**Kick-off memo: benchtop RF plasma cleaner**

Research and pilot labs need to strip organic films from single wafers, glass and polymer samples before bonding or coating. The sets they use now are tuned by hand and drift. We want a benchtop RF plasma cleaner that a technician loads, starts and leaves.

**Process**
- One 100 mm SEMI wafer, lying flat, handled with tweezers. Its seat stays under 50 °C after 10 minutes at full power.
- 13.56 MHz, at least 120 W from the generator, no hand tuning. The user can watch the discharge.
- Working pressure 20 to 60 Pa; gas flow up to 400 mL/min for purging.
- Down to 50 Pa within 60 s; vented within 20 s.

**Room**
- At most 600 wide, 650 deep and 280 mm high, door shut and rear ports included.
- At most 55 kg, for two people to lift.
- The door opens 150° or more.
- No screws in sight on top or sides, yet one technician can open the case where it stands.

**Services, as the labs have them**
- Pump of 30 L/min on KF25, 220 V 2.5 A, fed from our machine through an IEC 60320 sheet F outlet.
- Gas at 2 bar on 6.35 mm tube; water at 20 °C, 1 L/min, 3 bar at most, on 8 mm tube.
- C13 mains lead from a 220 V, 10 A wall outlet.

**Safety**
- IEC 61010-1, and CISPR 11 for radiated RF.
- RF is off before the chamber's mouth has opened 3 mm.
- If power fails, gas, vent and pump lines shut by themselves.
- A dripping water joint must not wet mains or RF circuits.

**Business**
- 120 a year, at a build cost of €6,500.
- We build laboratory vacuum equipment in small batches. There is €12,000 for product tooling, and no RF specialist to trim machines one by one.

**Design reasoning**

## What vacuum, heat and gas ask for

- **Door:** the seal's mean diameter is 134 mm, so the atmosphere presses with π/4 × 134² × 0.101 = 1.42 kN. That force can seat the door, so the latch only has to hold it until pumping starts.
- **Heat:** if all 150 W reach the water, 1 L/min warms by 150 / 70 = 2 K. The hard part is getting heat from the wafer's seat to the water.
- **Pumping:** 2.4 L at 0.5 L/s needs 4.8 × ln(101,000/50) = 37 s, before losses in the line.
- **Gas:** 30 L/min at 50 Pa is only 15 mL/min of gas at atmospheric pressure. Purging asks for 400, so the flow controller works near the bottom of its range during a run.

## Main choices

| Question | Chosen | Alternative, and why it loses |
|---|---|---|
| Chamber | Horizontal aluminium tube, bore 120, wall 20 | The same body in stainless weighs 14.3 kg instead of 4.9 and takes the machine to 57 kg. A rectangular one needs a pocket milled 212 deep. |
| Plasma source | Two flat electrodes inside | A coil round a glass barrel needs its own screen, and glass cannot carry hinge and valves. |
| Matching | Two motor-driven air capacitors of our own | Vacuum capacitors cost several hundred euros each, against a €6,500 machine. A fixed network needs trimming by hand. |
| Door's support | Yoke on the chamber | A panel 2 thick in a slot of 2.5 moves 0.5, and the door seal is squeezed only 0.9. |
| Case | Plates, slotted posts, loose panels | A folded shell is usually screwed on at its sides, where the heads show. |

## A round chamber for a flat wafer

The shelf is 108 wide, with a pocket of 101 for the wafer. The live plate is 110 wide and hangs 28 above it. The plate's upper corners lie √(55² + 16.5²) = 57.4 from the axis, 2.6 from the wall, which is too narrow for a glow. The wall of 20 takes blind threads for saddles, hinge and valves without piercing the vacuum.

A slot 16 wide runs 10 under the wafer's flat for the tweezers. Six screws clamp the shelf on a cooling block. One unbroken U-tube lies in that block, so there is no water joint in the vacuum. The live plate sheds its heat through a rib, a carrier and a ground alumina plate into the rear cap.

## A door that seals and reports

Slots for the hinge pins let the door float 1 mm and settle flat on the rim. Its O-ring of 4 sits in a dovetail 3.1 deep, a squeeze of 22%. The glass is 6.5 thick on a seal of mean diameter 86: 1.2 × 0.101 × (43/6.5)² = 5.3 MPa, under the 7 MPa I allow for borosilicate. A wire mesh in front of it is bonded to the window ring, and the ring lands on bare metal of the door. Door and chamber are anodised, though, and PTFE washers part the door from its yoke: a bare contact to earth and screen the door isn't in the model yet, and must be added.

A pin on the door passes the panel and presses a switch 142 from the hinge, level with the bore's far edge. The pin presses it 3 and it opens at 1, so the mouth has then opened 2.

## Valves that shut without power

The pump valve's spring, pressed in by 32 at 2.1 N/mm, pushes with 67 N. Air under the poppet lifts with π/4 × 18.5² × 0.101 = 27 N. Gas and vent valve each have a spring of 3 N, against at most π/4 × 2.2² × 0.3 = 1.1 N of gas at 2 bar gauge. Vent air enters through an orifice of 1.5.

## Tuning without a specialist

Half-round vanes of radius 30 mesh with fixed ones. The load capacitor has 60 gaps of 0.4 and reaches about 1,780 pF with its strays. The tune capacitor has 32 gaps of 1.25, for the higher voltage, and reaches about 310 pF. Vanes sit in turned grooves, so their errors do not add up along a stack. Steppers turn both shafts through insulating couplings.

## Water below, RF above, mains beside

The matching box stands over the water pipes, with its floor at 118 above the bench and the pipes' axis at 102.5. Holes in the base drain drips. A steel partition parts this bay from generator, supplies and mains. Its foot only lies on the base, and it ends 58 short of the front panel and 2 short of the rear one, so water could creep past it. A bead of silicone 6 high therefore closes the foot on the mains side and runs on to both panels. There the grooves are 2 deeper over a length of 10, so that silicone fills them under the panels' feet too. The fan draws air through the heat sink's duct.

Four screws M6 × 150 rise from under the base through the posts into dowels in the top. Their heads are sunk, so nothing shows.

## Pieces, materials and processes at 120 a year

Nothing here repays a casting mould. Dies go where the count is high: 94 vanes a machine make 11,280 a year, and 480 posts take 86 m of profile. The heat sink's profile and the pressed alumina need dies too.

| Pieces | Material | Process, and what it asks |
|---|---|---|
| Base, top | 6061-T6 | Routed plate; masked earth points |
| Posts, heat sink | 6063-T6 | Extruded; constant section |
| Panels | DC01 | Laser-cut flat, powder coated |
| Partition, air duct | DX51D | Laser-cut, bent |
| Chamber, cap, window ring | 6061-T6 | Turned, so seal faces are round and true |
| Door, saddles, yoke, bezel, cooling block | 6061-T6 | Milled from plate or bar |
| Live plate | 6061-T6 | Laser-cut |
| Plate behind the carrier, bushes | Alumina | Pressed and fired; the plate ground |
| Feedthrough rod | Copper, nickel plated | Turned |
| Vanes | Brass C260 | Blanked from strip, tumbled |
| Stator bars, rotor shafts | Brass C360 | Turned and grooved |
| Matching box, brackets | 5052-H32 | Laser-cut, bent |
| Valve block, gas manifold | 6061-T6 | Milled; seat and bore in one set-up |

**Bought:** RF module, supplies, flow controller, gauge, touch screen, steppers, solenoids, switches, contactors, KF fittings, unions, seals, silicone, hot-surface sign and fan. A finished 150 W module spares us developing an amplifier.

## Building from the vacuum outward

1. Fit cooling block, shelf, glands, feedthrough and carrier to the cap; bolt the cap to the chamber.
2. Add saddles, yoke, gas manifold and pump line. Pass the live plate in through the mouth.
3. Slide the front panel, with screen and hot-surface sign, over the chamber's nose and hang the door.
4. Put silicone in the front groove where the partition's bead will end, and lower this unit onto the base between the posts. Set the valve's slotted angles to the line, then tighten them.
5. Join gas and water and test for leaks.
6. Fit matching box and generator. Lay the silicone bead and lower the partition into it while it is wet. Fit most of the wiring, put silicone in the rear groove, then fit the rear panel, its ports and the mains wires. Test these last joints too, and close sides and top.

## Check against the brief

| Target | Verdict |
|---|---|
| 100 mm wafer, flat, tweezers | Met: pocket 101, slot under the flat |
| Seat under 50 °C | To be tested; estimated 8 to 14 K over the block with 75 W; the block's rise over the water and the shelf's real share of 150 W are still to be worked out |
| 13.56 MHz, 120 W | Met: module rated 150 W |
| No hand tuning | To be tested: the plasma's real load is unknown and the firmware is unwritten |
| Discharge visible | Met: window 80 |
| 20 to 60 Pa | Open: 20 Pa takes only 6 mL/min, too little for this flow controller |
| 400 mL/min | Met: controller range 500 |
| 50 Pa in 60 s | To be tested; 37 s worked |
| Vent in 20 s | To be tested; estimated 13 s from the valve's opening |
| 600 × 650 × 280 | Met: 520 × 571 × 230, or 240 high with the feet run out |
| 55 kg | Met: 48 kg |
| Door 150° | Met: 179° |
| No screws on top or sides; opens in place | Met: tie screws from below, turned with a stubby key in the 26 under the base; the top lifts 46 to clear its dowels |
| Pump, gas, water and mains connections | Met: KF25, tube 6.35 and 8, sheet F, C14 |
| 10 A wall outlet | Met: pump 2.5, RF supply 2 and controls 0.7 make at most 5.2 A in running; the pump's starting current is to be tested |
| RF off before 3 mm | Met: the vacuum switch takes the RF supply off the mains above about 200 mbar, while the atmosphere still holds the door with 0.8 × 1.42 = 1.1 kN. The door switch backs it up and opens at 2 mm; the delay of contactor and supply is to be tested |
| Lines shut without power | Met: springs exceed the air and gas forces |
| Drips kept off mains and RF | To be tested with a leak: the base drains under the unions, and silicone closes the partition's foot, the gaps at its ends and the panels' grooves there, through which water could creep to the mains |
| IEC 61010-1, CISPR 11 | To be tested, once the door has its bare contact |
| €6,500, €12,000 tooling | Not costed; a priced parts list and quotes for the dies are needed before release |

**Weak spots, the first three still open**
- At 50 Pa the flow controller runs at 3% of its range, where it is least exact. At 20 Pa it is 1.2%, and such controllers usually regulate down to 2%: it takes one that reaches 1%, or a second, smaller one.
- The hot pump solenoid gives about 100 N, and the valve may need 76 N to unseat and 88 N to hold. Gauge and vacuum switch show a valve that fails to lift. After a power cut, air on the pump's side can add 27 N, and 103 N is too much: the firmware must run the pump before it lifts the valve.
- The live plate's front edge may reach about 65 °C in 10 minutes, and at 1 K/W about 20 + 75 = 95 °C in long runs, plus the cap's rise over the water. It can burn a hand that holds the tweezers, so a hot-surface sign stands between door and screen, and the screen warns after each run, and after each start of the machine, until the plate has had time to cool; how long that takes has to be measured.
- Without power a rotor can sink to full mesh, so both are homed at each start.
- The open door reaches 120 past the base on the left.
- The screen's glass lies 17 behind the bezel's face, so touch keys must keep off its edges.

The screen's warning is firmware, so the model that follows doesn't have it. The warning and its measured time hold up the first delivery, and so do the door's bare contact, a flow controller that reaches 20 Pa and the firmware that runs the pump before it lifts the valve.

design.py (build123d, millimetres) builds the pieces and their assembly, and ends with product, the parts list, where each made piece names the folder of its shop programs. Its other words: bodies: what moves as one, the first standing still; joins: how the copies of a body hold; joints: a tree, each at 0 in the pose drawn; holds_by: the pair that keeps a setting, or hand, or load; stops: copies that meet at the end of a range; followers: pushed along until they touch; springs: their two ends; order: each copy with the way it comes from, and how far; show: about six seconds of the product at work; carries: the load of its use; yearly: how many are made in a year; spec: the ratings, loads, sizes and flows of such a product; drives: what moves each axis; tools: tool points with their payload; harnesses: wires and cables with their ends, holds and runs, cut to length. Part 1 of 7:

FILE: design.py
"""Benchtop RF plasma cleaner: 2.4 L chamber, 150 W at 13.56 MHz, automatic matching, one gas."""

import math

from build123d import *


UP, DOWN, FRONT, REAR, LEFT, RIGHT = (0, 0, 1), (0, 0, -1), (0, -1, 0), (0, 1, 0), (-1, 0, 0), (1, 0, 0)
ON_FACE, UNDER_FACE = (Align.CENTER, Align.CENTER, Align.MIN), (Align.CENTER, Align.CENTER, Align.MAX)
SIDES = (-1, 1)
QUARTERS = (0, 90, 180, 270)
CORNERS = [(a, b) for a in SIDES for b in SIDES]

# Threads, fasteners and O-ring grooves
PITCH = {3: 0.5, 4: 0.7, 5: 0.8, 6: 1, 8: 1.25}
CLEAR = {3: 3.4, 4: 4.5, 5: 5.5, 6: 6.6}
COUNTERBORE = {4: 8, 5: 10, 6: 11}
CAP_HEAD = {3: (5.5, 2.5), 4: (7, 3), 5: (8.5, 4), 6: (10, 5)}  # ISO 4762: head, key
NUT = {3: (5.5, 2.4), 4: (7, 3.2), 6: (10, 5.2), 8: (13, 4)}  # ISO 4032, M8 ISO 4035: across flats, height
WASHER, LARGE_WASHER = (9, 4.3, 0.8), (12, 4.3, 1)  # ISO 7089 and ISO 7093, M4: outside, bore, thickness
CONE_WASHER, THICK_WASHER = (14, 6.4, 1.5), (17, 6.4, 3)  # DIN 6796 and DIN 7349, M6
SMALL_CONE_WASHER = (9, 4.3, 1)  # DIN 6796, M4
SCREW_VENT = 1
TIPPED_L, TIP_D, TIP_L, TIP_OUT = 6, 1.4, 1.5, 0.7  # set screw M3 with a brass tip
G18, G18_PITCH = 9.73, 0.907  # ISO 228 G1/8
GROOVE = {1.5: (2, 1.15), 2: (2.7, 1.5), 2.5: (3.3, 1.9), 3: (4, 2.3)}  # by cord: width, depth
LEAD_IN, LEAD_IN_ANGLE = 0.8, 30  # at the mouth of a bore that an O-ring is pushed into
LEAD_IN_L = LEAD_IN / math.tan(math.radians(LEAD_IN_ANGLE))
EDGE_BREAK = 0.3  # on the rims of openings that a hand meets

# Case
CASE = 500
PLATE, PLATE_T, PLATE_R, PLATE_EDGE = 520, 12, 30, 0.8
FOOT_H, POST_H = 26, 180
DECK = FOOT_H + PLATE_T
CEILING = DECK + POST_H
POST, POST_R = 30, 25
POST_AT = (CASE - POST) / 2
POST_BORE, POST_PORTS = 12, [(-10.5, 5.5), (5.5, -10.5)]
PANEL_T, PANEL_SET_BACK = 2, 2
PANEL_OUT = CASE / 2 - PANEL_SET_BACK
PANEL_IN = PANEL_OUT - PANEL_T
SLOT_W, SLOT_DEEP, PLATE_GROOVE, PANEL_PLAY = 2.5, 6, 3, 0.5
PANEL_W = CASE - 2 * (POST - SLOT_DEEP + PANEL_PLAY)
PANEL_RISE = 0.7  # saw, laser and powder take up to 0.64 of it
PANEL_H = POST_H + 2 * PLATE_GROOVE - PANEL_RISE
PANEL_GAP = 0.8  # round the chamber's nose, the hinge's fingers and the door's pin
PANEL_Z = DECK - PLATE_GROOVE
TIE_SCREW = 150  # a stubby key turns it where the machine stands; undone, it stays in its post
DOWEL_AF, DOWEL_HEX, DOWEL_L, DOWEL_STUD, DOWEL_THREAD = 10, 8, 46, 7, 13  # they lead the top into the posts before its grooves reach the panels
BASE_SINK, CORNER_SINK_D, CORNER_SINK_AT = 6.5, 31, 233  # heads lie sunk in the underside
FOOT_AT, FOOT_D, FOOT_T, FOOT_PAD, FOOT_COLLAR_AF, FOOT_COLLAR_H = 216.5, 35, 9, 3, 12, 4.5
FOOT_STEM = 32  # run out by 10, it still fills the base's thread; a thin nut under the base locks it
PANEL_STUD_Z, FRONT_STUD_X, SIDE_STUD_Y = 155, 209, 200  # earth studs

# Screen
SCREEN_X, SCREEN_Z = 98, 129
BEZEL_W, BEZEL_H, BEZEL_R, BEZEL_PROUD = 184, 124, 8, 6
VIEW_W, VIEW_H, VIEW_UP = 154, 85, 5
BEZEL_LAP, BEZEL_SPIGOT = 4, 1.8
BEZEL_SCREWS = [(a * 82, b * 52.5) for a, b in CORNERS]
FRAME_W, FRAME_H, FRAME_T = 200, 136, 3
SCREEN_STUDS = [(a * 91, VIEW_UP + b * 35) for a, b in CORNERS]
MODULE_W, MODULE_H, MODULE_D, MODULE_EAR, GLASS_SUNK = 170, 104, 30, 2, 6

# Chamber; places on it are (across, up) from its axis
CHAMBER_X, CHAMBER_Z = -126, DECK + POST_H / 2
BORE, RIM_D, RIM_PROUD = 120, 150, 8
RIM_Y = -PANEL_OUT - RIM_PROUD
CHAMBER_D, CHAMBER_L, NOSE_L, FLAT_AT = 160, 214, 18, 77
CAP_Y = RIM_Y + CHAMBER_L
CAP_T, CAP_SPIGOT, CAP_SINK, CAP_SEAL = 18, 2, 8, (124, 3)
CAP_IN, CAP_OUT = CAP_Y - CAP_SPIGOT, CAP_Y + CAP_T
CAP_SCREWS = [(73 * math.cos(math.radians(a)), 73 * math.sin(math.radians(a))) for a in range(0, 360, 60)]
SADDLE_YS, SADDLE_W, SADDLE_T, SADDLE_H, SADDLE_BOLT, SADDLE_SINK = (-215, -75), 96, 20, 24, 40, 6.2

# Door
DOOR_AJAR, DOOR_SWING = 20, 179.3  # it swings until the window ring's face lies on the buffer
BUFFER_T, BUFFER_H, BUFFER_ARC = 2, 40, 35  # a clear pad on the corner post
DOOR_T, DOOR_H, DOOR_RIGHT, DOOR_CORNER, DOOR_BULGE, DOOR_BLEND = 10, 150, 90, 7, 166, 20
HINGE_OFF, HINGE_UP, FINGER_H, FINGER_NOSE, FINGER_R = 82, 64, 9.5, 5.5, 4
HINGE = (CHAMBER_X - HINGE_OFF, RIM_Y - DOOR_T / 2, CHAMBER_Z)
NOTCH_H, NOTCH_FLOOR = 10.9, 6.6  # 0.4 of end play over both washers
PIN_D, PIN_SHOULDER, PIN_THREAD, PIN_HEAD_D, PIN_HEAD_H, HINGE_WASHER = 6, 6.8, 8, 8, 3, 0.5
PIN_PLAY = 0.14  # the door's hard anodising takes 0.04 of it
DOOR_FLOAT, DOOR_SPARE = 1, 0.2  # slots let the door settle flat on the rim, with travel to spare
YOKE_T, YOKE_FROM, YOKE_TO = 10, 25, 55  # the spine, behind the hinge axis
YOKE_SCREWS = [(HINGE[1] + 40 + a * 7, b * 12) for a, b in CORNERS]  # y and up
DOOR_SEAL, DOVETAIL_W, DOVETAIL_DEEP, DOVETAIL_LAND, DOVETAIL_ANGLE = (130, 4), 7, 3.1, 0.25, 60
DOVETAIL_MOUTH = DOVETAIL_W - 2 * (DOVETAIL_DEEP - DOVETAIL_LAND) / math.tan(math.radians(DOVETAIL_ANGLE))
WINDOW_D, RING_D, RING_PROUD, RING_CHAMFER = 80, 120, 5, 3
GLASS_D, GLASS_T, WINDOW_SEAL, MESH_T = 92, 6.5, (84, 2), 1
CUSHION_T, CUSHION_ROOM = 2, 1.35  # sponge, squeezed by a third, and by 22 to 43% if the glass is 0.2 off its thickness
LEDGE, RING_SHOULDER = DOOR_T - GLASS_T, CUSHION_ROOM + MESH_T
RING_THREAD, RING_SKIRT, RING_RELIEF = 110, 6, 1.6  # M110 x 1, run down onto its land with a strap wrench while a vacuum seats the glass
RING_LOCK_Z, RING_LOCK_SINK = 6.5, 19  # a set screw in the door's lower edge then locks it
HANDLE_AT, HANDLE_BAR, HANDLE_L, HANDLE_PITCH, HANDLE_POST, HANDLE_FOOT = 79.5, 8, 134, 96, 17, 14
HANDLE_SINK = 6
HOT_SIGN, HOT_SIGN_X = (25, 21.7, 0.2), -15  # side, height and thickness; it stands between door and screen
MAGNETS, MAGNET_D, MAGNET_H, DOOR_STUD = [(67, s * 56) for s in SIDES], 16, 7.5, 5
# The door switch stands on the handle's side, behind the panel, where no finger reaches it. A pin on the shut door presses it 3,
# and it opens at 1: the door has then swung 0.8 degrees, and stands 2 off the bore's far edge.
DOOR_SWITCH_AT, DOOR_SWITCH_PRESSED = (60, -68), 3
DOOR_PIN_D, DOOR_PIN_L, DOOR_PIN_AF, DOOR_PIN_HEX, DOOR_PIN_SWAY = 4, 14, 7, 4, 0.7  # the last: how far its tip swings aside in the panel
SWITCH_PLATE_T, SWITCH_PLATE_EDGE, SWITCH_PLATE_SCREWS = 3, 5, [(u, -84) for u in (18, 30)]  # on the front saddle

# Electrodes
ELECTRODE_T, ELECTRODE_FRONT = 5, RIM_Y + 18
UPPER_W, UPPER_UNDER, LOWER_W, LOWER_TOP = 110, 11.5, 108, -16.5
UPPER_TOP, LOWER_UNDER = UPPER_UNDER + ELECTRODE_T, LOWER_TOP - ELECTRODE_T
LOWER_PLAY = 0.5  # to the cap and to the cooling block's lip; the shelf covers the tube's bed
PEGS, PEG_D, PEG_H, PEG_STUD = [(s * 14.5, ELECTRODE_FRONT + 4) for s in SIDES], 5, 5, 4.5
WAFER_Y, WAFER_D, WAFER_T, WAFER_FLAT, POCKET_D, POCKET_DEEP = -165, 100, 0.525, 32.5, 101, 0.4  # SEMI M1 wafer 100
TWEEZER_W, TWEEZER_DEEP, TWEEZER_FROM, TWEEZER_L = 16, 1.9, 4, 32  # a slot that runs 10 under the wafer's flat
DARK_SPACE = 3  # too narrow for a glow
# Rib, carrier and ceramic lead the live plate's heat to the cooled cap: 1 K/W from its front edge, which 75 W warm by about 40 K in 10 minutes.
CERAMIC_T, CARRIER_T, CARRIER_UNDER, CARRIER_TOP, CARRIER_VENT = 6, 18, UPPER_TOP + 0.5, 49, (32.5, 3, 1)  # the vent: up, width, depth
CARRIER_REAR = CAP_IN - CERAMIC_T
CARRIER_FRONT = CARRIER_REAR - CARRIER_T
RIB_W, RIB_L, RIB_FLANGE, RIB_SCREWS = 24, 140, 8, [(s * 21, 25) for s in SIDES]  # a long key reaches both screws through the door
STANDOFFS = [(s * u, w) for u, w in ((37, 27), (20, 38)) for s in SIDES]
BUSH_D, BUSH_NECK, BUSH_NECK_L, WELL_D, WELL_DEEP = 12, 8, 10, 16, 10.5  # screw heads and nut lie in wells, which the rib's flange covers
UPPER_SCREWS = [CARRIER_FRONT - 20 - 36 * k for k in range(4)]
COOLER_W, COOLER_L, COOLER_T, COOLER_LIP_W, COOLER_LIP_T, COOLER_LIP_TOP = 88, 176, 11, 60, 8, -7
COOLER_SCREWS = [(u, -12) for u in (-24, 0, 24)]  # their heads clear the shelf
# Six screws clamp the shelf's faced underside on the cooling block, before and behind the wafer: with 75 W its seat stands 8 to 14 K over the block.
LOWER_SCREWS = [(s * u, RIM_Y + y) for u, y in ((37, 44), (25, 142), (25, 180)) for s in SIDES]  # across and y
FEED_UP, FEED_ROD, FEED_PLAY, FEED_SLEEVE, FEED_FLANGE_D, FEED_FLANGE_T = 28, 10, 0.1, 16, 46, 8
FEED_FLATS, FEED_KEY, FEED_STUD, FEED_OUTSIDE, FEED_SEAL_IN = 8, 3, 12, 15, 12
FEED_SCREWS = [(18 * math.cos(math.radians(a)), 18 * math.sin(math.radians(a))) for a in range(0, 360, 120)]
SLEEVE_SEAL, ROD_SEAL, SMALL_SEAL = (16, 2.5), (7, 2), (6, 2)
FEED_Y = CAP_OUT + FEED_FLANGE_T
FEED_INSIDE = FEED_Y - CARRIER_REAR + FEED_KEY

# Water
WATER_D, WATER_WALL, WATER_BEND, WATER_LEG, WATER_SPREAD = 8, 1, 16, 36, 40
WATER_UP = LOWER_UNDER - WATER_D / 2
BED_PLAY = 0.15  # filled with heat-conducting vacuum epoxy, since an empty gap passes no heat
WATER_TURN_Y, WATER_UNION_Y, WATER_JOG_Y = CAP_IN - COOLER_L + 24, 15, 104
GLAND_THREAD, GLAND_THREAD_L, GLAND_CORE_L, GLAND_AF, GLAND_HEAD = 16, 6.5, 9, 19, 12  # M16 x 1: the O-ring passes it without touching
GLAND_SEAL, GLAND_BORE, GLAND_DEEP, GLAND_NOSE = (8, 2), 11, 14.5, 12  # the bore squeezes the ring 25%, and the nose backs it: it fills 84% of its room
TUBE_ENTRY, UNION_WEB = 16, 12  # compression fittings: tube inside a socket; between two tubes
BULKHEAD_STOP = PANEL_OUT - 14  # where tubes end in the rear unions
FLOW_SWITCH_L = 58
DRAINS = [(CHAMBER_X + s * u, y) for u, y in ((WATER_LEG, WATER_UNION_Y), (WATER_LEG + WATER_SPREAD, 200)) for s in SIDES]  # a leaking joint drips out through the base

# Pump line: ISO 2861 KF25
PUMP_UP, KF_D, KF_RIM, KF_RECESS, KF_RECESS_DEEP, KF_TUBE, KF_BORE, KF_GAP, KF_ARM = -46, 40, 3, 26.2, 2.5, 28, 24, 3.9, 50
PUMP_Z = CHAMBER_Z + PUMP_UP
ADAPTER_L, ADAPTER_D, ADAPTER_T, ADAPTER_SEAL = 40, 58, 8, (28, 3)
ADAPTER_SCREWS = [(a * 17, b * 17) for a, b in CORNERS]
TEE_Y = CAP_OUT + ADAPTER_L + KF_GAP + KF_ARM
CLAMP_TURN = 125  # wing nuts lie low, clear of the water pipes
VALVE_W, VALVE_L, VALVE_UNDER, VALVE_TOP, VALVE_ROOM = 76, 76, 46, 142, 48
VALVE_Y = TEE_Y + KF_ARM + KF_GAP + ADAPTER_L + VALVE_L / 2
SEAT_Z, SEAT_D, OUTLET_Z, VALVE_LIFT = 100, 16, 113, 5
# The valve hangs on its line, 6 clear of the rear panel. Two slotted angles are then set to it and tightened, so that no joint is forced.
ANGLE_T, ANGLE_L, ANGLE_FOOT, ANGLE_H, ANGLE_Y, ANGLE_PITCH, ANGLE_OUT, ANGLE_UP = 3, 46, 30, 35, 14, 22, 19, 23
ANGLE_SLOT_W, ANGLE_RISE, ANGLE_SLIDE = 9, 2, 5
VACUUM_PORT, VACUUM_HOLE = (-24, PUMP_Z - 6), 4  # y on the block and z; the vacuum switch looks into the chamber's side
POPPET_D, POPPET_T, POPPET_H, POPPET_THREAD, POPPET_SEAL = 38, 6, 34, 8, (17, 1.5)
KEEPER_BACK, KEEPER_DEEP, KEEPER_MOUTH, KEEPER_FLOOR = 0.1, 3.5, 1.3, 2.4  # poppet and keeper close a dovetail round the O-ring
# 3550 ampere-turns at 80 W give 0.9 T over 5 mm: 225 N on this plunger, 135 N after the losses in tube and iron, and 100 N with the coil at 60 C.
SOLENOID_D, SOLENOID_H, SOLENOID_FLANGE, SOLENOID_FLANGE_T, SOLENOID_SPIGOT, SOLENOID_SEAL = 75, 66, 76, 8, 3, (52, 3)
SOLENOID_SCREWS = [(a * 30, b * 30) for a, b in CORNERS]
PLUNGER_D, PLUNGER_L = 30, 42
# The spring shuts with 67 N, against 27 N of atmosphere under the poppet, and pushes with 77 N when lifted.
# With a spring 10% too strong, and the weight of poppet and plunger, it takes 76 N to unseat and 88 N to hold.
PUMP_SPRING = {"outer": 37, "wire": 2.5, "active_coils": 4, "free_length": 65, "fitted_length": VALVE_TOP - SOLENOID_SPIGOT - SEAT_Z - POPPET_T}

# Gas and vent
MANIFOLD_Y, MANIFOLD_W, MANIFOLD_L, MANIFOLD_TOP, MANIFOLD_UNDER, MANIFOLD_SCREW = -200, 42, 68, 14, -19, 29
PILOT_OUT, PILOT_PITCH = 25, 30
GAS_X = CHAMBER_X + FLAT_AT + PILOT_OUT
VENT_Y, GAS_Y = MANIFOLD_Y - PILOT_PITCH / 2, MANIFOLD_Y + PILOT_PITCH / 2
PILOT_THREAD, PILOT_NOSE, PILOT_ROOM, PILOT_SEAT, PILOT_LIFT, PILOT_SEAL = 16, 7, 17, 15.5, 1.5, (16, 1.5)  # M16 x 1; depths under the top
PILOT_SPRING_FOOT, PILOT_SPRING_HEAD, PILOT_POLE = 12, 3, 20
PILOT_SPRING = {"outer": 10.4, "wire": 0.6, "active_coils": 3, "free_length": 16.5, "fitted_length": PILOT_SPRING_FOOT - PILOT_SPRING_HEAD}
ORIFICE, PILOT_SEAT_D, GAS_HOLE = 1.5, 2.2, 4  # the spring shuts with 3 N, against 0.8 N of gas at 2 bar over the vacuum
GAS_D, GAS_WALL, GAS_BEND, GAS_JOG, GAS_JOG_Y, CONNECTOR_STOP = 6.35, 0.9, 13, 29, 160, 7
MFC_Y, MFC_FOOT_T, MFC_FOOT_SCREWS = -67, 4, [(28, s * 30) for s in SIDES]

# Matching network; places in a capacitor are measured from its front plate's outer face
BOX_LEFT, BOX_RIGHT, BOX_REAR, BOX_UNDER, BOX_TOP, BOX_T, BOX_LIP = -242, 30, 138, 118, 212, 2, 18
BOX_X, BOX_Y, BOX_FLOOR = (BOX_LEFT + BOX_RIGHT) / 2, (CAP_OUT + BOX_REAR) / 2, BOX_UNDER + BOX_T
BOX_W, BOX_L, BOX_H = BOX_RIGHT - BOX_LEFT, BOX_REAR - CAP_OUT, BOX_TOP - BOX_UNDER
BOX_SCREWS = [(s * 39, w) for s in SIDES for w in (40, 52)]  # a long key passes the rear wall, between coil and capacitor
KEY_HOLE = 6
PILLARS = [(BOX_X + a * (BOX_W / 2 - 12), BOX_Y + b * (BOX_L / 2 - 14)) for a, b in CORNERS]
LID_SCREWS = [(BOX_X + x, BOX_Y + s * (BOX_L / 2 + 11)) for x in (-120, 0, 120) for s in SIDES]
CAPACITOR_XS, CAPACITOR_Y, CAPACITOR_Z = [CHAMBER_X + s * 76 for s in SIDES], 14, 168  # tune, load
END_PLATE_W, END_PLATE_T, END_PLATE_TOP, END_PLATE_SCREW = 64, 8, 20, 14
# Stamped vanes are soldered into turned grooves of the rotor's shaft and of the stator's two bars, so that no tolerances add up along a stack.
TUNE_VANES, LOAD_VANES = (16, 1.25), (30, 0.4)  # a rotor's vanes, the air on each side: 25 to 310 pF for 2.5 kV peak; 100 to 1780 pF for 250 V
VANE_R, VANE_T, VANE_CORNER, VANE_PLAY, STATOR_CLEAR = 30, 0.6, 1, 0.1, 8  # solder fills the play, half on each side
STATOR_W, STATOR_L, STATOR_TOP, STATOR_UNDER, STATOR_BAR, STATOR_ROOT, STATOR_THREAD = 60, 83, -1, -31, 10, 7, 12.5
CAPACITOR_L = STATOR_L + 2 * END_PLATE_T
STATOR_OUT, STATOR_DOWN, STATOR_SLEEVE = 24, 28, (8, 4.1, END_PLATE_T)  # the stator's bars and screws; their sleeves take the clamping force and the current past the plastic
SHAFT_D, SHAFT_ROOT, JOURNAL_D, JOURNAL_FLAT, SHAFT_END = 12, 8, 5.96, 2.5, CAPACITOR_L + 12
SHAFT_PLAY = 0.2  # all of it at the front: the wiper holds the shaft's shoulder on the rear bush
WIPER_ARM, WIPER_W, WIPER_T, WIPER_KNEE, WIPER_RISE, WIPER_ANGLE, WIPER_R, WIPER_FREE = 22, 10, 0.5, 14, 2, 20, 1, 5
# Two screws on conical washers clamp strap and wiper on a brass block, which stands proud of the end plate: no contact is pressed through plastic.
WIPER_PITCH, WIPER_BLOCK_W, WIPER_BLOCK_TIGHT, WIPER_BLOCK_LEAD, WIPER_BLOCK_FLANGE, WIPER_PROUD = 10, 8, 0.05, 0.3, 1, 0.5
WIPER_HOLES = (0, WIPER_PITCH)  # up from the shaft
COUPLING_D, COUPLING_L, COUPLING_FROM, COUPLING_SCREWS = 22, 34, CAPACITOR_L + 2, (5, 28.5)
# Motors, flags and light forks stand outside the box, on brackets; places on a bracket are measured from the shaft, on the rear wall.
BRACKET_W, BRACKET_NECK, BRACKET_OUT, BRACKET_SHELF, BRACKET_EAR, BRACKET_WEB = 70, 46, 23, -34, -17, -27
BRACKET_HOLES = [(s * 29, -24) for s in SIDES]
MOTOR_FLOAT = 0.5  # a bracket centres on its coupling before its screws are tightened
MOTOR_Y = BOX_REAR + BRACKET_OUT
FLAG_R, FLAG_T, FLAG_SCREW = 24, 1, 6.5
FLAG_Y = CAPACITOR_Y + COUPLING_FROM + COUPLING_L + FLAG_T / 2
FORK_SCREW, FORK_FOOT = 9.5, 3
LUG_W, LUG_T, LUG_REACH, LUG_SOCKET = 12, 8, 16, 10
COIL_R, COIL_WIRE, COIL_TURNS, SOLDER_GAP = 25, 4, 12, 0.1  # 2.7 uH
COIL_PITCH = (CAPACITOR_L + LUG_T) / COIL_TURNS
COIL_LEG = CAPACITOR_XS[1] - CHAMBER_X - STATOR_OUT - LUG_REACH + LUG_SOCKET - 1
STRAP_W, STRAP_T, STRAP_END, STRAP_STEP, STRAP_SLOT = 12, 1, 7, 19, 1.5
WIPER_XS, STRAP_Y = [x + WIPER_ARM for x in CAPACITOR_XS], CAPACITOR_Y - WIPER_PROUD - WIPER_T
RF_STRAP_AT = (CHAMBER_X, FEED_Y + FEED_OUTSIDE - STRAP_W / 2, CHAMBER_Z + FEED_UP + FEED_FLATS / 2)  # on the feedthrough's flat
EARTH_STRAP_AT = (WIPER_XS[1], CAP_OUT + BOX_T, CAPACITOR_Z + 30)  # on the box's front wall
SHIELD_X, SHIELD_LIP, SHIELD_PLAY, SHIELD_HOLE = -16, 20, 0.5, 14  # this wall parts the detector's cell from coil and capacitors
SHIELD_SCREWS = [(SHIELD_X + 13, y) for y in (-2, 122)]
LID_SWITCH_Y, LID_TONGUE, SWITCH_SLOT = 52, (12, 16), 2.6  # the lid's tongue holds the switch shut; it is set by swivelling on its upper screw
JACK_Y, JACK_Z, JACK_OUT, JACK_PIN = 4, 154, 14, 13
BOX_GROMMET_X, LOOM_Z = 10, 185  # the looms cross the walls at this height
BOX_GROMMETS = [((BOX_GROMMET_X, CAP_OUT, LOOM_Z), FRONT), ((BOX_GROMMET_X - 4, BOX_REAR, 156), REAR)]
DETECTOR_X, DETECTOR_Y, DETECTOR_W, DETECTOR_L = 8, 66, 36, 92
DETECTOR_HOLES = [(a * 12, b * 41) for a, b in CORNERS]
DETECTOR_POSTS = [(DETECTOR_X + x, DETECTOR_Y + y) for x, y in DETECTOR_HOLES]
DETECTOR_PLUGS = {"RF in": ("J1", 8, -33), "RF out": ("J2", -8, -33), "control": ("J3", 0, 19), "tune fork": ("J4", 5, 32), "load fork": ("J5", -8, 32)}
BOARD_T, BOARD_R, BOARD_HOLE, LEAD_HOLE, BOARD_STANDOFF = 1.6, 2, 3.2, 1.7, 10

# Generator and controls
PARTITION_X, PARTITION_FROM, PARTITION_TO, PARTITION_TOP, PARTITION_LIP, STEEL_T = 62, -188, 244, 214, 18, 1.5
PARTITION_SCREWS = [(PARTITION_X - 11, y) for y in (-170, -40, 105, 225)]
# Silicone closes the partition's foot on the mains side, and the panels' grooves at both its ends.
SILICONE_W, SILICONE_H, SILICONE_TUCK = 5, 6, 1.7  # the last: how far it reaches under the partition's bend
PLUG_X, PLUG_L, PLUG_SINK = PARTITION_X + 3, 10, 2  # the grooves are deeper there, so that it passes under the panels' feet
DRIVE_LOOM_Y, SIGNAL_LOOM_Y = -50, -90
GROMMETS = [(JACK_Y, JACK_Z), (DRIVE_LOOM_Y, LOOM_Z), (SIGNAL_LOOM_Y, LOOM_Z)]  # y and z
RF_SUPPLY_AT, CONTROL_SUPPLY_AT = (135, 150), (-104, 96)  # y and z
GENERATOR_X, GENERATOR_Y = 158, 120
SINK_W, SINK_L, SINK_H, SINK_BASE, SINK_LEG, FIN_T, FIN_PITCH, FIN_H, FINS = 100, 160, 40, 9, 8, 2, 6, 29, 12
SINK_BOLTS = [(a * (SINK_W - SINK_LEG) / 2, b * 65) for a, b in CORNERS]
AMPLIFIER_W, AMPLIFIER_L, AMPLIFIER_H, AMPLIFIER_FOOT, AMPLIFIER_FOOT_W = 66, 130, 30, 5, 86
FOIL_T = 0.2  # graphite between the module and its milled seat: 0.02 K/W, 2 K at 90 W
AMPLIFIER_UP = SINK_H + FOIL_T
AMPLIFIER_SCREWS = [(a * 38.25, b * 55) for a, b in CORNERS]
AMPLIFIER_SOCKETS, SOCKET_UP, SOCKET_OUT = (-26, -9, 17), 18, 8  # 48 V, RF, control
DUCT_H, DUCT_TAIL, DUCT_PLAY, FAN_GASKET_T = 86, 19, 0.5, 3  # the fan presses its gasket on the duct's end wall
BAFFLE_Y, BAFFLE_LIP, BAFFLE_GAP = AMPLIFIER_L / 2 + 2.5, 14, 1
BAFFLE_SCREWS = [(-8, x) for x, y in AMPLIFIER_SCREWS if y > 0]
THERMOSTAT_Y, THERMOSTAT_UP = -63, 28  # on the heat sink's left side
DUCT_SCREWS = [(s * 40, SINK_H - SINK_BASE / 2) for s in SIDES]  # along and up, on each side
CONTROL_W, CONTROL_L, CONTROL_Y = 110, 150, 115
CONTROL_HOLE_X, CONTROL_HOLE_Y = 40, 65
CONTROL_HOLES = [(a * CONTROL_HOLE_X, b * CONTROL_HOLE_Y) for b in (1, 0, -1) for a in SIDES]
CONTROL_PLUGS = {"supply": ("J1", -24, -42), "pump valve": ("J2", -49, 11), "tune motor": ("J3", -50, 52), "load motor": ("J4", -50, 30), "gas valve": ("J5", -50, -10),
                 "vent valve": ("J6", -50, -24), "flow switch": ("J7", -50, -38), "door": ("J8", 50, -16), "gauge": ("J9", 50, 26), "flow controller": ("J10", 50, 4),
                 "detector": ("J11", 50, 48), "RF module": ("J12", 12, -26), "screen": ("J13", 32, -26), "contactors": ("J14", 47, -45), "fan": ("J15", -28, 68)}
FAN_Z, GUARD_WIRE = DECK + 44, 1.6
INLET_X, OUTLET_X, SOCKET_Z, EARTH_X, EARTH_Z = 186, 128, 182, 157, 143
OUTLET_CUT, SOCKET_SCREW = (32.5, 25), 20  # IEC 60320 sheet F
VENT_SLOTS, VENT_PITCH, VENT_SLOT, VENTS_X, VENTS_Z = 31, 8, (44, 4), -84, 180
VENTS = [(VENTS_X + (k - (VENT_SLOTS - 1) / 2) * VENT_PITCH, VENTS_Z) for k in range(VENT_SLOTS)]
RAIL_X, RAIL_Y, RAIL_L, RAIL_SCREW = 160, -105, 180, 83  # IEC 60715 rail 35 x 7.5
TERMINALS, LIVE_TERMINALS, END_STOP_W = 8, 4, 8  # a bridged pair each for line and neutral; the rest are earthed by the rail
TRUNK_X, TRUNK_W, TRUNK_H, TRUNK_L, TRUNK_PITCH, TRUNK_SCREWS = 230, 25, 40, 380, 20, (-160, 0, 160)

# What holds and earths the wiring
TIE_SLOT, TIE_SPAN = (6, 2), 7  # a tie passes through two such slots, so far apart
LACING_L, LACING_W, LACING_T, LACING_POST = 116, 16, 2, 40
LACED = ("tune motor", "supply", "RF module", "screen", "detector")  # a tie stands in line with each of these sockets
WALL_TIES = {"rear 1": (-5, LOOM_Z), "front 1": (-90, 158), "front 2": (-170, 158)}  # y and z on the partition's left face
WALL_PADS = {"rear 2": (115, LOOM_Z, REAR), "gauge pad": (-35, 90, REAR), "door pad": (-135, 105, DOWN)}  # the same, with the wires' way, where a supply lies behind
RISER_TIES = {"riser 1": (12, 85), "riser 2": (-18, 160)}  # on its right face, for upright wires
TAIL_TIE_Y, TAIL_TIES = 206, {"fan": 116, "outlet": 165, "rear": 200}  # on the air duct's tail
DUCT_PAD = (55, 112)  # y and z on both sides of the air duct
DECK_MOUNTS = {"24 V feed": (135, -6), "48 V feed": (135, 12), "door mount": (20, -150)}
COIL_LANE_X, COIL_LANE_PADS = 205, (0, -88, -134)  # on the base, between rail and wire duct
MOUNT_L, MOUNT_W, MOUNT_H, MOUNT_FLOOR, PAD_W, PAD_H = 22, 16, 9, 2, 13, 4
REAR_PADS, REAR_PAD_Z, FLOOR_PADS, FLOOR_PAD_Y, SIDE_PAD_Y = (10, -90, -170), 200, (-16, -84, -168), 126, 25  # on the matching box and under its floor
DECK_BONDS = {"rail": (112, -42), "front": (196, -228), "left": (-230, 180), "right": (232, -202), "top": (200, -196), "chamber": (-228, -150)}
CHAMBER_BOND_Y, TOP_BOND = -180, (190, -160)
RING_T, LOCK_WASHER = 0.8, (7.6, 4.1, 0.9)  # ring lug; DIN 127 B M4
TAB_W, TAB_OFF, TAB_L = 6.3, 8, 12  # IEC 61210 tab 6.3 x 0.8

KF_CLAMP_OD, KF_CLAMP_BORE, KF_CLAMP_H, KF_CLAMP_BOLT = 55, 32, 16, 5
CENTRING_LIP, CENTRING_H, CENTRING_RING, CENTRING_WIDE = 26, 8, 28, 5.6  # the last two: bore and width of its O-ring, squeezed
MFC_L, MFC_BODY, MFC_W, MFC_H, MFC_AXIS = 124, 80, 38, 140, 12.7
MFC_HX, MFC_HY = 69, 18  # two M4 on a diagonal of its base
MFC_BLOCK_H, MFC_PLUG = 2 * MFC_AXIS + 4, (31, 12.5, 6)
FACE_SEAL_D, FACE_SEAL_PITCH, FACE_SEAL_BORE, FACE_SEAL_BEAD, BEAD_H = 14.29, 1.411, 4.6, 8, 0.7  # face seal 1/4, 9/16-18
FACE_SEAL_HEAD, FACE_SEAL_L, FACE_SEAL_AF, FACE_SEAL_NUT = 12.2, 28, 19.05, 20.6
GASKET_OD, GASKET_ID, GASKET_T = 11.9, 5.6, 0.7
BARREL_D, BARREL_L, BARREL_THREAD_L, BARREL_NUT = 12, 48, 36, (17, 4)  # door switch, M12 x 1
BUTTON_D, BUTTON_OUT, BUTTON_IN, BUTTON_TRAVEL = 5, 7, 10, 4.5  # its plunger
VACUUM_SWITCH_L, VACUUM_TAB, VACUUM_TAB_L = 34, 5, 9
MOTOR_S, MOTOR_L, MOTOR_FRONT, MOTOR_REAR, MOTOR_CHAMFER = 42.3, 34, 8, 9, 4.5  # NEMA 17: side, length, both end caps, corners
MOTOR_P, MOTOR_THREAD_L, MOTOR_PILOT, MOTOR_PILOT_H = 31, 4.5, 22, 2
MOTOR_D, MOTOR_SL, MOTOR_FLAT, MOTOR_FLAT_L = 5, 24, 4.5, 15  # shaft, its length, size over its flat, the flat's length
MOTOR_WIRE, MOTOR_LEADS_Z = 1.2, -28.6
BEARING_BORE, BEARING_OD, BEARING_L, BEARING_FLANGE, BEARING_T = 6, 10, 10, 14, 2
FAN_S, FAN_T, FAN_P, FAN_HOLE, FAN_FLANGE, FAN_BORE = 80, 25, 71.5, 4.3, 4, 76.4
FAN_HUB, FAN_BLADES, FAN_TIP_GAP, FAN_ARM, FAN_WIRE = 35, 7, 1, 3, 1.4
INLET_W, INLET_H, INLET_CORE, INLET_T, INLET_BEHIND = 50, 51.5, 31, 3, 48
INLET_CUT_W, INLET_CUT_H, INLET_CUT_R = 27.5, 47.5, 2
INLET_PINS_Y, INLET_FUSE_Y, INLET_SWITCH_Y, INLET_TILT = -13.5, 0.3, 14, 9  # from the cut-out's middle; the rocker's tilt to either side
SMALL_TAB_W, SMALL_TAB_L = 4.8, 8  # IEC 61210 tab 4.8
SWITCH_L, SWITCH_H, SWITCH_T, SWITCH_HOLES = 27.8, 15.9, 10.3, [(s * 11.1, -s * 5.15) for s in SIDES]
SWITCH_PIN_X, SWITCH_PIN_D, SWITCH_PIN_L, SWITCH_FREE, SWITCH_PRESSED = 6.3, 3.2, 6, 10.75, 9  # the lid presses it 0.55 past the switching point
SWITCH_TABS = {"common": ((-9, -SWITCH_H / 2, SWITCH_T / 2), FRONT), "closed": ((SWITCH_L / 2, 4.5, SWITCH_T / 2), RIGHT), "open": ((SWITCH_L / 2, -1.5, SWITCH_T / 2), RIGHT)}
LID_SWITCH_Z = BOX_TOP - SWITCH_PRESSED
THERMOSTAT_L, THERMOSTAT_W, THERMOSTAT_EAR, THERMOSTAT_SCREW = 32, 20, 0.7, 12
THERMOSTAT_D, THERMOSTAT_H, THERMOSTAT_CAP, THERMOSTAT_TAB, THERMOSTAT_TAB_L = 15, 11, 4.5, 6, 9
RF_SUPPLY, RF_SUPPLY_HOLES = (215, 115, 30), [(a * 75, b * 25) for a, b in CORNERS]
CONTROL_SUPPLY, CONTROL_SUPPLY_HOLES = (159, 97, 30), [(a * 58.5, b * 38.5) for a, b in CORNERS]
SUPPLY_STEP, SUPPLY_PITCH, SUPPLY_SEAT = 17, 9.5, 17  # length of the terminals' end; terminals, centre to centre; their height
RF_SUPPLY_POLES, CONTROL_SUPPLY_POLES = 9, 7  # line, neutral, earth, then the minus and the plus terminals
CONTACTOR_W, TERMINAL_W, ENTRY_PITCH = 45, 5.2, 8.5
CONTACTOR, TERMINAL = (CONTACTOR_W, 58, 73, 35, 51, 36), (TERMINAL_W, 47.7, 42, 33, 31.5, 25)  # width, height, depth, nose, shoulder, wire entries
BRIDGE_W, BRIDGE_H, BRIDGE_PIN, BRIDGE_PIN_L = 3, 6, 2, 14
TOUCH_SOCKET, TOUCH_SOCKET_OUT = (65, 20), 6
OUTLET_BEHIND, IEC_PINS = 20, {"L": (7, -2), "N": (-7, -2), "PE": (0, 2)}  # IEC 60320, on an outlet's face
LEAD_STUB, SOLENOID_LEADS, PILOT_LEADS, REED_LEADS = 12, (44, 0, 48), (16, 0, 26), (14, -5, 10)  # where units' own wires come out
GAUGE_L, FORK_L, FORK_W, RAIL_H = 88, 26, 13, 7.5
GROMMET_HOLE, GROMMET_BORE = 25, 19
HUB_FROM, HUB_TO = END_PLATE_T + BEARING_T + SHAFT_PLAY, CAPACITOR_L - END_PLATE_T - BEARING_T
SHAFT_TIP = -WIPER_PROUD - WIPER_RISE
GAS_Z = DECK + MFC_FOOT_T + MFC_AXIS
GLAND_OFF = MFC_L / 2 + GASKET_T  # from the flow controller's middle to each gland's bead
MFC_SCREWS = [(s * MFC_HY / 2, -s * MFC_HX / 2) for s in SIDES]
FAN_SCREWS = [(GENERATOR_X + a * FAN_P / 2, FAN_Z + b * FAN_P / 2) for a, b in CORNERS]
MOTOR_SCREWS = [(a * MOTOR_P / 2, b * MOTOR_P / 2) for a, b in CORNERS]
BRACKET_SCREWS = [(x + u, CAPACITOR_Z + w) for x in CAPACITOR_XS for u, w in BRACKET_HOLES]
END_PLATE_SCREWS = [(x + s * END_PLATE_SCREW, CAPACITOR_Y + y) for x in CAPACITOR_XS for y in (END_PLATE_T / 2, CAPACITOR_L - END_PLATE_T / 2) for s in SIDES]
FORK_SCREWS = [(x + s * FORK_SCREW, FLAG_Y) for x in CAPACITOR_XS for s in SIDES]
WATER_PORTS = [(CHAMBER_X + s * (WATER_LEG + WATER_SPREAD), CHAMBER_Z + WATER_UP) for s in SIDES]  # in, out
BASE_BOLTS = [(CHAMBER_X + s * SADDLE_BOLT, y) for y in SADDLE_YS for s in SIDES]
ANGLE_BOLTS = [(CHAMBER_X + a * (VALVE_W / 2 + ANGLE_OUT), VALVE_Y + ANGLE_Y + b * ANGLE_PITCH / 2) for a, b in CORNERS]


# Helpers


def at(point, way=UP, across=None):
    """The place at point whose z axis points along way."""
    return Plane(origin=point, x_dir=across or (REAR if way[0] else RIGHT), z_dir=way).location


def on_axis(across, y, up):
    """A point of the product, measured from the chamber's axis."""
    return (CHAMBER_X + across, y, CHAMBER_Z + up)


def section(points, plane=Plane.XZ):
    with BuildSketch(plane) as sketch:
        with BuildLine():
            Polyline(*points, close=True)
        make_face()
    return sketch.sketch


def annulus(outer, inner, plane=Plane.XY):
    with BuildSketch(plane) as sketch:
        Circle(outer / 2)
        Circle(inner / 2, mode=Mode.SUBTRACT)
    return sketch.sketch


def hexagon(flats, z=0):
    with BuildSketch(Plane.XY.offset(z)) as sketch:
        RegularPolygon(flats / 2, 6, major_radius=False)
    return sketch.sketch


def folded(points, thick, plane, inside=None):
    """The section of a bent sheet about its middle line; the inside radius is one thickness unless it is given."""
    with BuildSketch(plane) as sketch:
        with BuildLine():
            FilletPolyline(*points, radius=(inside or thick) + thick / 2)
        trace(line_width=thick)
    return sketch.sketch


def drill(points, way, d, depth):
    """Holes in the part being built, entering at points along way."""
    with Locations(*[at(p, way) for p in points]):
        Cylinder(d / 2, depth, align=ON_FACE, mode=Mode.SUBTRACT)


def tap(points, way, m, depth, pitch=None):
    """Blind threads; the core hole runs two pitches deeper."""
    pitch = pitch or PITCH[m]
    drill(points, way, m, depth)
    drill(points, way, round(m - pitch, 1), depth + 2 * pitch)


def counterbore(points, way, m, sink, depth):
    drill(points, way, CLEAR[m], depth)
    drill(points, way, COUNTERBORE[m], sink)


def countersink(points, way, m, depth):
    """For ISO 10642 heads."""
    drill(points, way, CLEAR[m], depth)
    with Locations(*[at(p, way) for p in points]):
        Cone(1.12 * m, m / 2, 0.62 * m, align=ON_FACE, mode=Mode.SUBTRACT)


def seal_groove(point, way, ring):
    """A face groove whose inner wall carries the O-ring against the atmosphere."""
    width, depth = GROOVE[ring[1]]
    extrude(annulus(ring[0] + 2 * width, ring[0], Plane(at(point, way))), depth, mode=Mode.SUBTRACT)


def seal_recess(points, way, ring):
    """A counterbore for an O-ring that lies round a spigot."""
    width, depth = GROOVE[ring[1]]
    drill(points, way, ring[0] + 2 * width, depth)


def tie_slots(places, depth):
    """Pairs of slots in the part being built, for wires that run along each place's x axis."""
    with BuildSketch(*[Plane(place) for place in places]) as slots:
        with GridLocations(0, TIE_SPAN, 1, 2):
            SlotOverall(*TIE_SLOT)
    extrude(slots.sketch, depth, mode=Mode.SUBTRACT)


def in_groove(place, ring):
    return place * Pos(0, 0, GROOVE[ring[1]][1] / 2)


def bent_tube(points, d, wall, radius):
    with BuildPart() as tube:
        with BuildLine() as path:
            FilletPolyline(*points, radius=radius)
        sweep(annulus(d, d - 2 * wall, Plane(origin=points[0], z_dir=Vector(points[1]) - Vector(points[0]))), path.wire())
    return tube.part


def sleeve(outer, inner, length):
    with BuildPart() as part:
        extrude(annulus(outer, inner), length)
    return part.part


# Case


def case_plate(groove_from):
    """The blank of base and top, with the four grooves for the panels."""
    with BuildPart() as plate:
        with BuildSketch():
            RectangleRounded(PLATE, PLATE, PLATE_R)
        extrude(amount=PLATE_T)
        chamfer(plate.edges().filter_by(Plane.XY), PLATE_EDGE)
        with BuildSketch(Plane.XY.offset(groove_from)):
            with PolarLocations(PANEL_OUT - PANEL_T / 2, 4):
                SlotCenterToCenter(PANEL_W + 2 * PANEL_PLAY, SLOT_W, rotation=90)
        extrude(amount=PLATE_GROOVE, mode=Mode.SUBTRACT)
    return plate.part


def make_base():
    with BuildPart() as base:
        add(case_plate(PLATE_T - PLATE_GROOVE))
        drill([(a * CORNER_SINK_AT, b * CORNER_SINK_AT, 0) for a, b in CORNERS], UP, CORNER_SINK_D, BASE_SINK)
        drill([(a * POST_AT, b * POST_AT, 0) for a, b in CORNERS], UP, CLEAR[6], PLATE_T)
        drill([(a * (POST_AT + x), b * (POST_AT + y), 0) for a, b in CORNERS for x, y in POST_PORTS], UP, CLEAR[4], PLATE_T)
        counterbore([(x, y, 0) for x, y in BASE_BOLTS], UP, 6, BASE_SINK, PLATE_T)
        counterbore([(GENERATOR_X + x, GENERATOR_Y + y, 0) for x, y in SINK_BOLTS], UP, 4, BASE_SINK, PLATE_T)
        drill([(x, y, 0) for x, y in DRAINS], UP, CLEAR[6], PLATE_T)
        drill([(a * FOOT_AT, b * FOOT_AT, 0) for a, b in CORNERS], UP, 8, PLATE_T)  # M8 through
        drill([(x, y, 0) for x, y in ANGLE_BOLTS], UP, 6, PLATE_T)  # M6 through
        deck_screws = PILLARS + PARTITION_SCREWS + [(GAS_X + x, MFC_Y + y) for x, y in MFC_FOOT_SCREWS]
        deck_screws += [(RAIL_X, RAIL_Y + s * RAIL_SCREW) for s in SIDES] + [(TRUNK_X, y) for y in TRUNK_SCREWS] + [*DECK_MOUNTS.values(), *DECK_BONDS.values()]
        drill([(x, y, 0) for x, y in deck_screws], UP, 4, PLATE_T)  # M4 through
        underside, *_, deck = base.faces().sort_by(Axis.Z)
        grooves = deck.inner_wires().sort_by(SortBy.LENGTH)[-4:]
        chamfer([edge for rim in underside.inner_wires() + grooves for edge in rim.edges()], EDGE_BREAK)
        with Locations(*[(PLUG_X, s * (PANEL_OUT - PANEL_T / 2), PLATE_T - PLATE_GROOVE) for s in SIDES]):
            Box(PLUG_L, SLOT_W, PLUG_SINK, align=UNDER_FACE, mode=Mode.SUBTRACT)  # room for silicone under the panels' feet
    return base.part


def make_top():
    with BuildPart() as top:
        add(case_plate(0))
        underside = top.faces().sort_by(Axis.Z)[0]
        chamfer([edge for groove in underside.inner_wires() for edge in groove.edges()], PLATE_EDGE)  # leads the panels in
        dowels = [(a * POST_AT, b * POST_AT, 0) for a, b in CORNERS]
        drill(dowels, UP, 8, DOWEL_STUD + 1.5)  # M8, blind so that nothing shows above
        drill(dowels, UP, 6.8, DOWEL_STUD + 3.5)  # flat-bottomed core hole
        tap([(*TOP_BOND, 0)], UP, 4, 8)
    return top.part


def make_top_dowel():
    """The tie screw draws it down into the post. Origin: its shoulder on the top."""
    tip = DOWEL_AF / 2 - 0.3
    with BuildPart() as dowel:
        extrude(hexagon(DOWEL_AF, DOWEL_STUD), -DOWEL_STUD - DOWEL_L)
        revolve(section([(0, DOWEL_STUD), (3.2, DOWEL_STUD), (4, DOWEL_STUD - 0.8), (4, 1.5), (3.2, 1.5), (3.2, 0), (tip + 1.5, 0), (tip + 1.5, -DOWEL_HEX), (tip, -3 - DOWEL_HEX),
                         (tip, -DOWEL_L), (4, -DOWEL_L), (0, 4 - DOWEL_L)]), Axis.Z, mode=Mode.INTERSECT)
        tap([(0, 0, -DOWEL_L)], UP, 6, DOWEL_THREAD)
    return dowel.part


def make_post():
    half = POST / 2
    slot_at = PANEL_OUT - PANEL_T / 2 - POST_AT
    with BuildPart() as post:
        with BuildSketch() as profile:
            Polygon((half, half), (-half, half), (-half, 0), (0, -half), (half, -half), align=None)
            fillet(profile.vertices().sort_by_distance((half, half, 0))[0], POST_R)
            fillet([profile.vertices().sort_by_distance((s * half, -s * half, 0))[0] for s in SIDES], 1)
            with Locations((SLOT_DEEP / 2 - half, slot_at)):
                Rectangle(SLOT_DEEP, SLOT_W, mode=Mode.SUBTRACT)
            with Locations((slot_at, SLOT_DEEP / 2 - half)):
                Rectangle(SLOT_W, SLOT_DEEP, mode=Mode.SUBTRACT)
            Circle(POST_BORE / 2, mode=Mode.SUBTRACT)
        extrude(amount=POST_H)
        tap([(x, y, 0) for x, y in POST_PORTS], UP, 4, 12)
    return post.part


def make_foot():
    r, top = FOOT_D / 2, FOOT_T + FOOT_COLLAR_H + FOOT_STEM
    with BuildPart() as foot:
        revolve(section([(0, 0), (r - 0.5, 0), (r, 0.5), (r, FOOT_T - 0.5), (r - 0.5, FOOT_T), (4, FOOT_T), (4, top - 1), (3, top), (0, top)]), Axis.Z)
        extrude(hexagon(FOOT_COLLAR_AF, FOOT_T), FOOT_COLLAR_H)
    return foot.part


def panel_blank():
    """Panels lie with the outer face on z = 0; y is the height over the bench."""
    with BuildPart() as panel:
        with Locations((0, PANEL_Z + PANEL_H / 2)):
            Box(PANEL_W, PANEL_H, PANEL_T, align=UNDER_FACE)
    return panel.part


def make_side_panel():
    return panel_blank()

def make_front_panel():
    with BuildPart() as panel:
        add(panel_blank())
        with BuildSketch():
            with Locations((CHAMBER_X, CHAMBER_Z)):
                Circle(RIM_D / 2 + PANEL_GAP)
                with Locations(*[(-HINGE_OFF, s * HINGE_UP) for s in SIDES]):
                    Rectangle(YOKE_T + 2 * PANEL_GAP, FINGER_H + 2 * PANEL_GAP)
                with Locations((DOOR_SWITCH_AT[0] + DOOR_PIN_SWAY / 2, DOOR_SWITCH_AT[1])):
                    Circle((DOOR_PIN_D + DOOR_PIN_SWAY) / 2 + PANEL_GAP)  # for the door's pin
            with Locations((SCREEN_X, SCREEN_Z)):
                RectangleRounded(BEZEL_W - 2 * BEZEL_LAP + 0.6, BEZEL_H - 2 * BEZEL_LAP + 0.6, BEZEL_R - BEZEL_LAP)
        extrude(amount=-PANEL_T, mode=Mode.SUBTRACT)
    return panel.part


def make_rear_panel():  # drawn from inside
    with BuildPart() as panel:
        add(panel_blank())
        with BuildSketch():  # the openings that no flange covers
            with Locations((CHAMBER_X, OUTLET_Z)):
                Circle(ADAPTER_D / 2 + 2)
            with Locations(*VENTS):
                SlotOverall(*VENT_SLOT, rotation=90)
            with Locations((GENERATOR_X, FAN_Z)):
                Circle(FAN_BORE / 2)
        extrude(amount=-PANEL_T, mode=Mode.SUBTRACT)
        chamfer([edge for rim in panel.faces().sort_by(Axis.Z)[0].inner_wires() for edge in rim.edges()], EDGE_BREAK)
        with BuildSketch():
            with Locations(*WATER_PORTS):
                Circle(WATER_D / 2 + 2.75)
            with Locations((GAS_X + GAS_JOG, GAS_Z)):
                Circle(GAS_D / 2 + 2.75)
            with Locations(*FAN_SCREWS):
                Circle(CLEAR[4] / 2)
            with Locations((INLET_X, SOCKET_Z)):
                RectangleRounded(INLET_CUT_W, INLET_CUT_H, INLET_CUT_R)
            with Locations((OUTLET_X, SOCKET_Z)):
                RectangleRounded(*OUTLET_CUT, 2)
            with Locations(*[(x + s * SOCKET_SCREW, SOCKET_Z) for x in (INLET_X, OUTLET_X) for s in SIDES]):
                Circle(CLEAR[3] / 2)
        extrude(amount=-PANEL_T, mode=Mode.SUBTRACT)
    return panel.part


def make_bezel():
    with BuildPart() as bezel:
        with BuildSketch():
            RectangleRounded(BEZEL_W, BEZEL_H, BEZEL_R)
        extrude(amount=BEZEL_PROUD)
        chamfer(bezel.edges().group_by(Axis.Z)[-1], 0.5)
        with BuildSketch():
            RectangleRounded(BEZEL_W - 2 * BEZEL_LAP, BEZEL_H - 2 * BEZEL_LAP, BEZEL_R - BEZEL_LAP)
        extrude(amount=-BEZEL_SPIGOT)
        with BuildSketch():
            with Locations((0, VIEW_UP)):
                RectangleRounded(VIEW_W, VIEW_H, 1.6)  # the cutter's radius in the corners
        extrude(amount=BEZEL_PROUD, both=True, mode=Mode.SUBTRACT)
        chamfer(bezel.faces().sort_by(Axis.Z)[-1].inner_wires()[0].edges(), EDGE_BREAK)
        tap([(x, y, -BEZEL_SPIGOT) for x, y in BEZEL_SCREWS], UP, 3, 5.6)
    return bezel.part


def make_screen_frame():  # clamps the panel against the bezel and carries the screen
    with BuildPart() as frame:
        with BuildSketch():
            RectangleRounded(FRAME_W, FRAME_H, 4)
            with Locations((0, VIEW_UP)):
                RectangleRounded(VIEW_W, VIEW_H, 1.6, mode=Mode.SUBTRACT)
        extrude(amount=-FRAME_T)
        countersink([(x, y, -FRAME_T) for x, y in BEZEL_SCREWS], UP, 3, FRAME_T)
        drill([(x, y, 0) for x, y in SCREEN_STUDS], DOWN, 3, FRAME_T)
    return frame.part


def make_hot_sign():
    """Origin: on the front panel, in the middle of its back."""
    side, high, thick = HOT_SIGN
    with BuildPart() as sign:
        with BuildSketch() as outline:
            Polygon((-side / 2, -high / 3), (side / 2, -high / 3), (0, high * 2 / 3), align=None)
            fillet(outline.vertices(), 1.5)
        extrude(amount=thick)
    return sign.part


def partition_line():
    half, high = STEEL_T / 2, PARTITION_TOP - DECK
    return [(-PARTITION_LIP, half), (half, half), (half, high - half), (STEEL_T + PARTITION_LIP, high - half)]


def make_partition():
    with BuildPart() as wall:
        extrude(folded(partition_line(), STEEL_T, Plane.XZ.offset(-PARTITION_FROM)), PARTITION_TO - PARTITION_FROM, dir=REAR)
        drill([(x - PARTITION_X, y, 0) for x, y in PARTITION_SCREWS], UP, CLEAR[4], STEEL_T)
        drill([(0, y, z - DECK) for y, z in GROMMETS], RIGHT, GROMMET_HOLE, STEEL_T)
        drill([(0, RF_SUPPLY_AT[0] + y, RF_SUPPLY_AT[1] + z - DECK) for y, z in RF_SUPPLY_HOLES], RIGHT, CLEAR[4], STEEL_T)
        drill([(0, CONTROL_SUPPLY_AT[0] + y, CONTROL_SUPPLY_AT[1] + z - DECK) for y, z in CONTROL_SUPPLY_HOLES], RIGHT, CLEAR[3], STEEL_T)
        tie_slots([at((0, y, z - DECK), RIGHT, along) for ties, along in ((WALL_TIES, REAR), (RISER_TIES, UP)) for y, z in ties.values()], STEEL_T)
    return wall.part


def make_partition_bead():
    """Silicone, laid on the base before the partition is lowered into it. Origin: as the partition's."""
    with BuildPart() as bead_run:
        extrude(section([(STEEL_T - SILICONE_TUCK, 0), (STEEL_T + SILICONE_W, 0), (STEEL_T, SILICONE_H), (STEEL_T, SILICONE_TUCK)]), PARTITION_TO, both=True)
    return bead_run.part
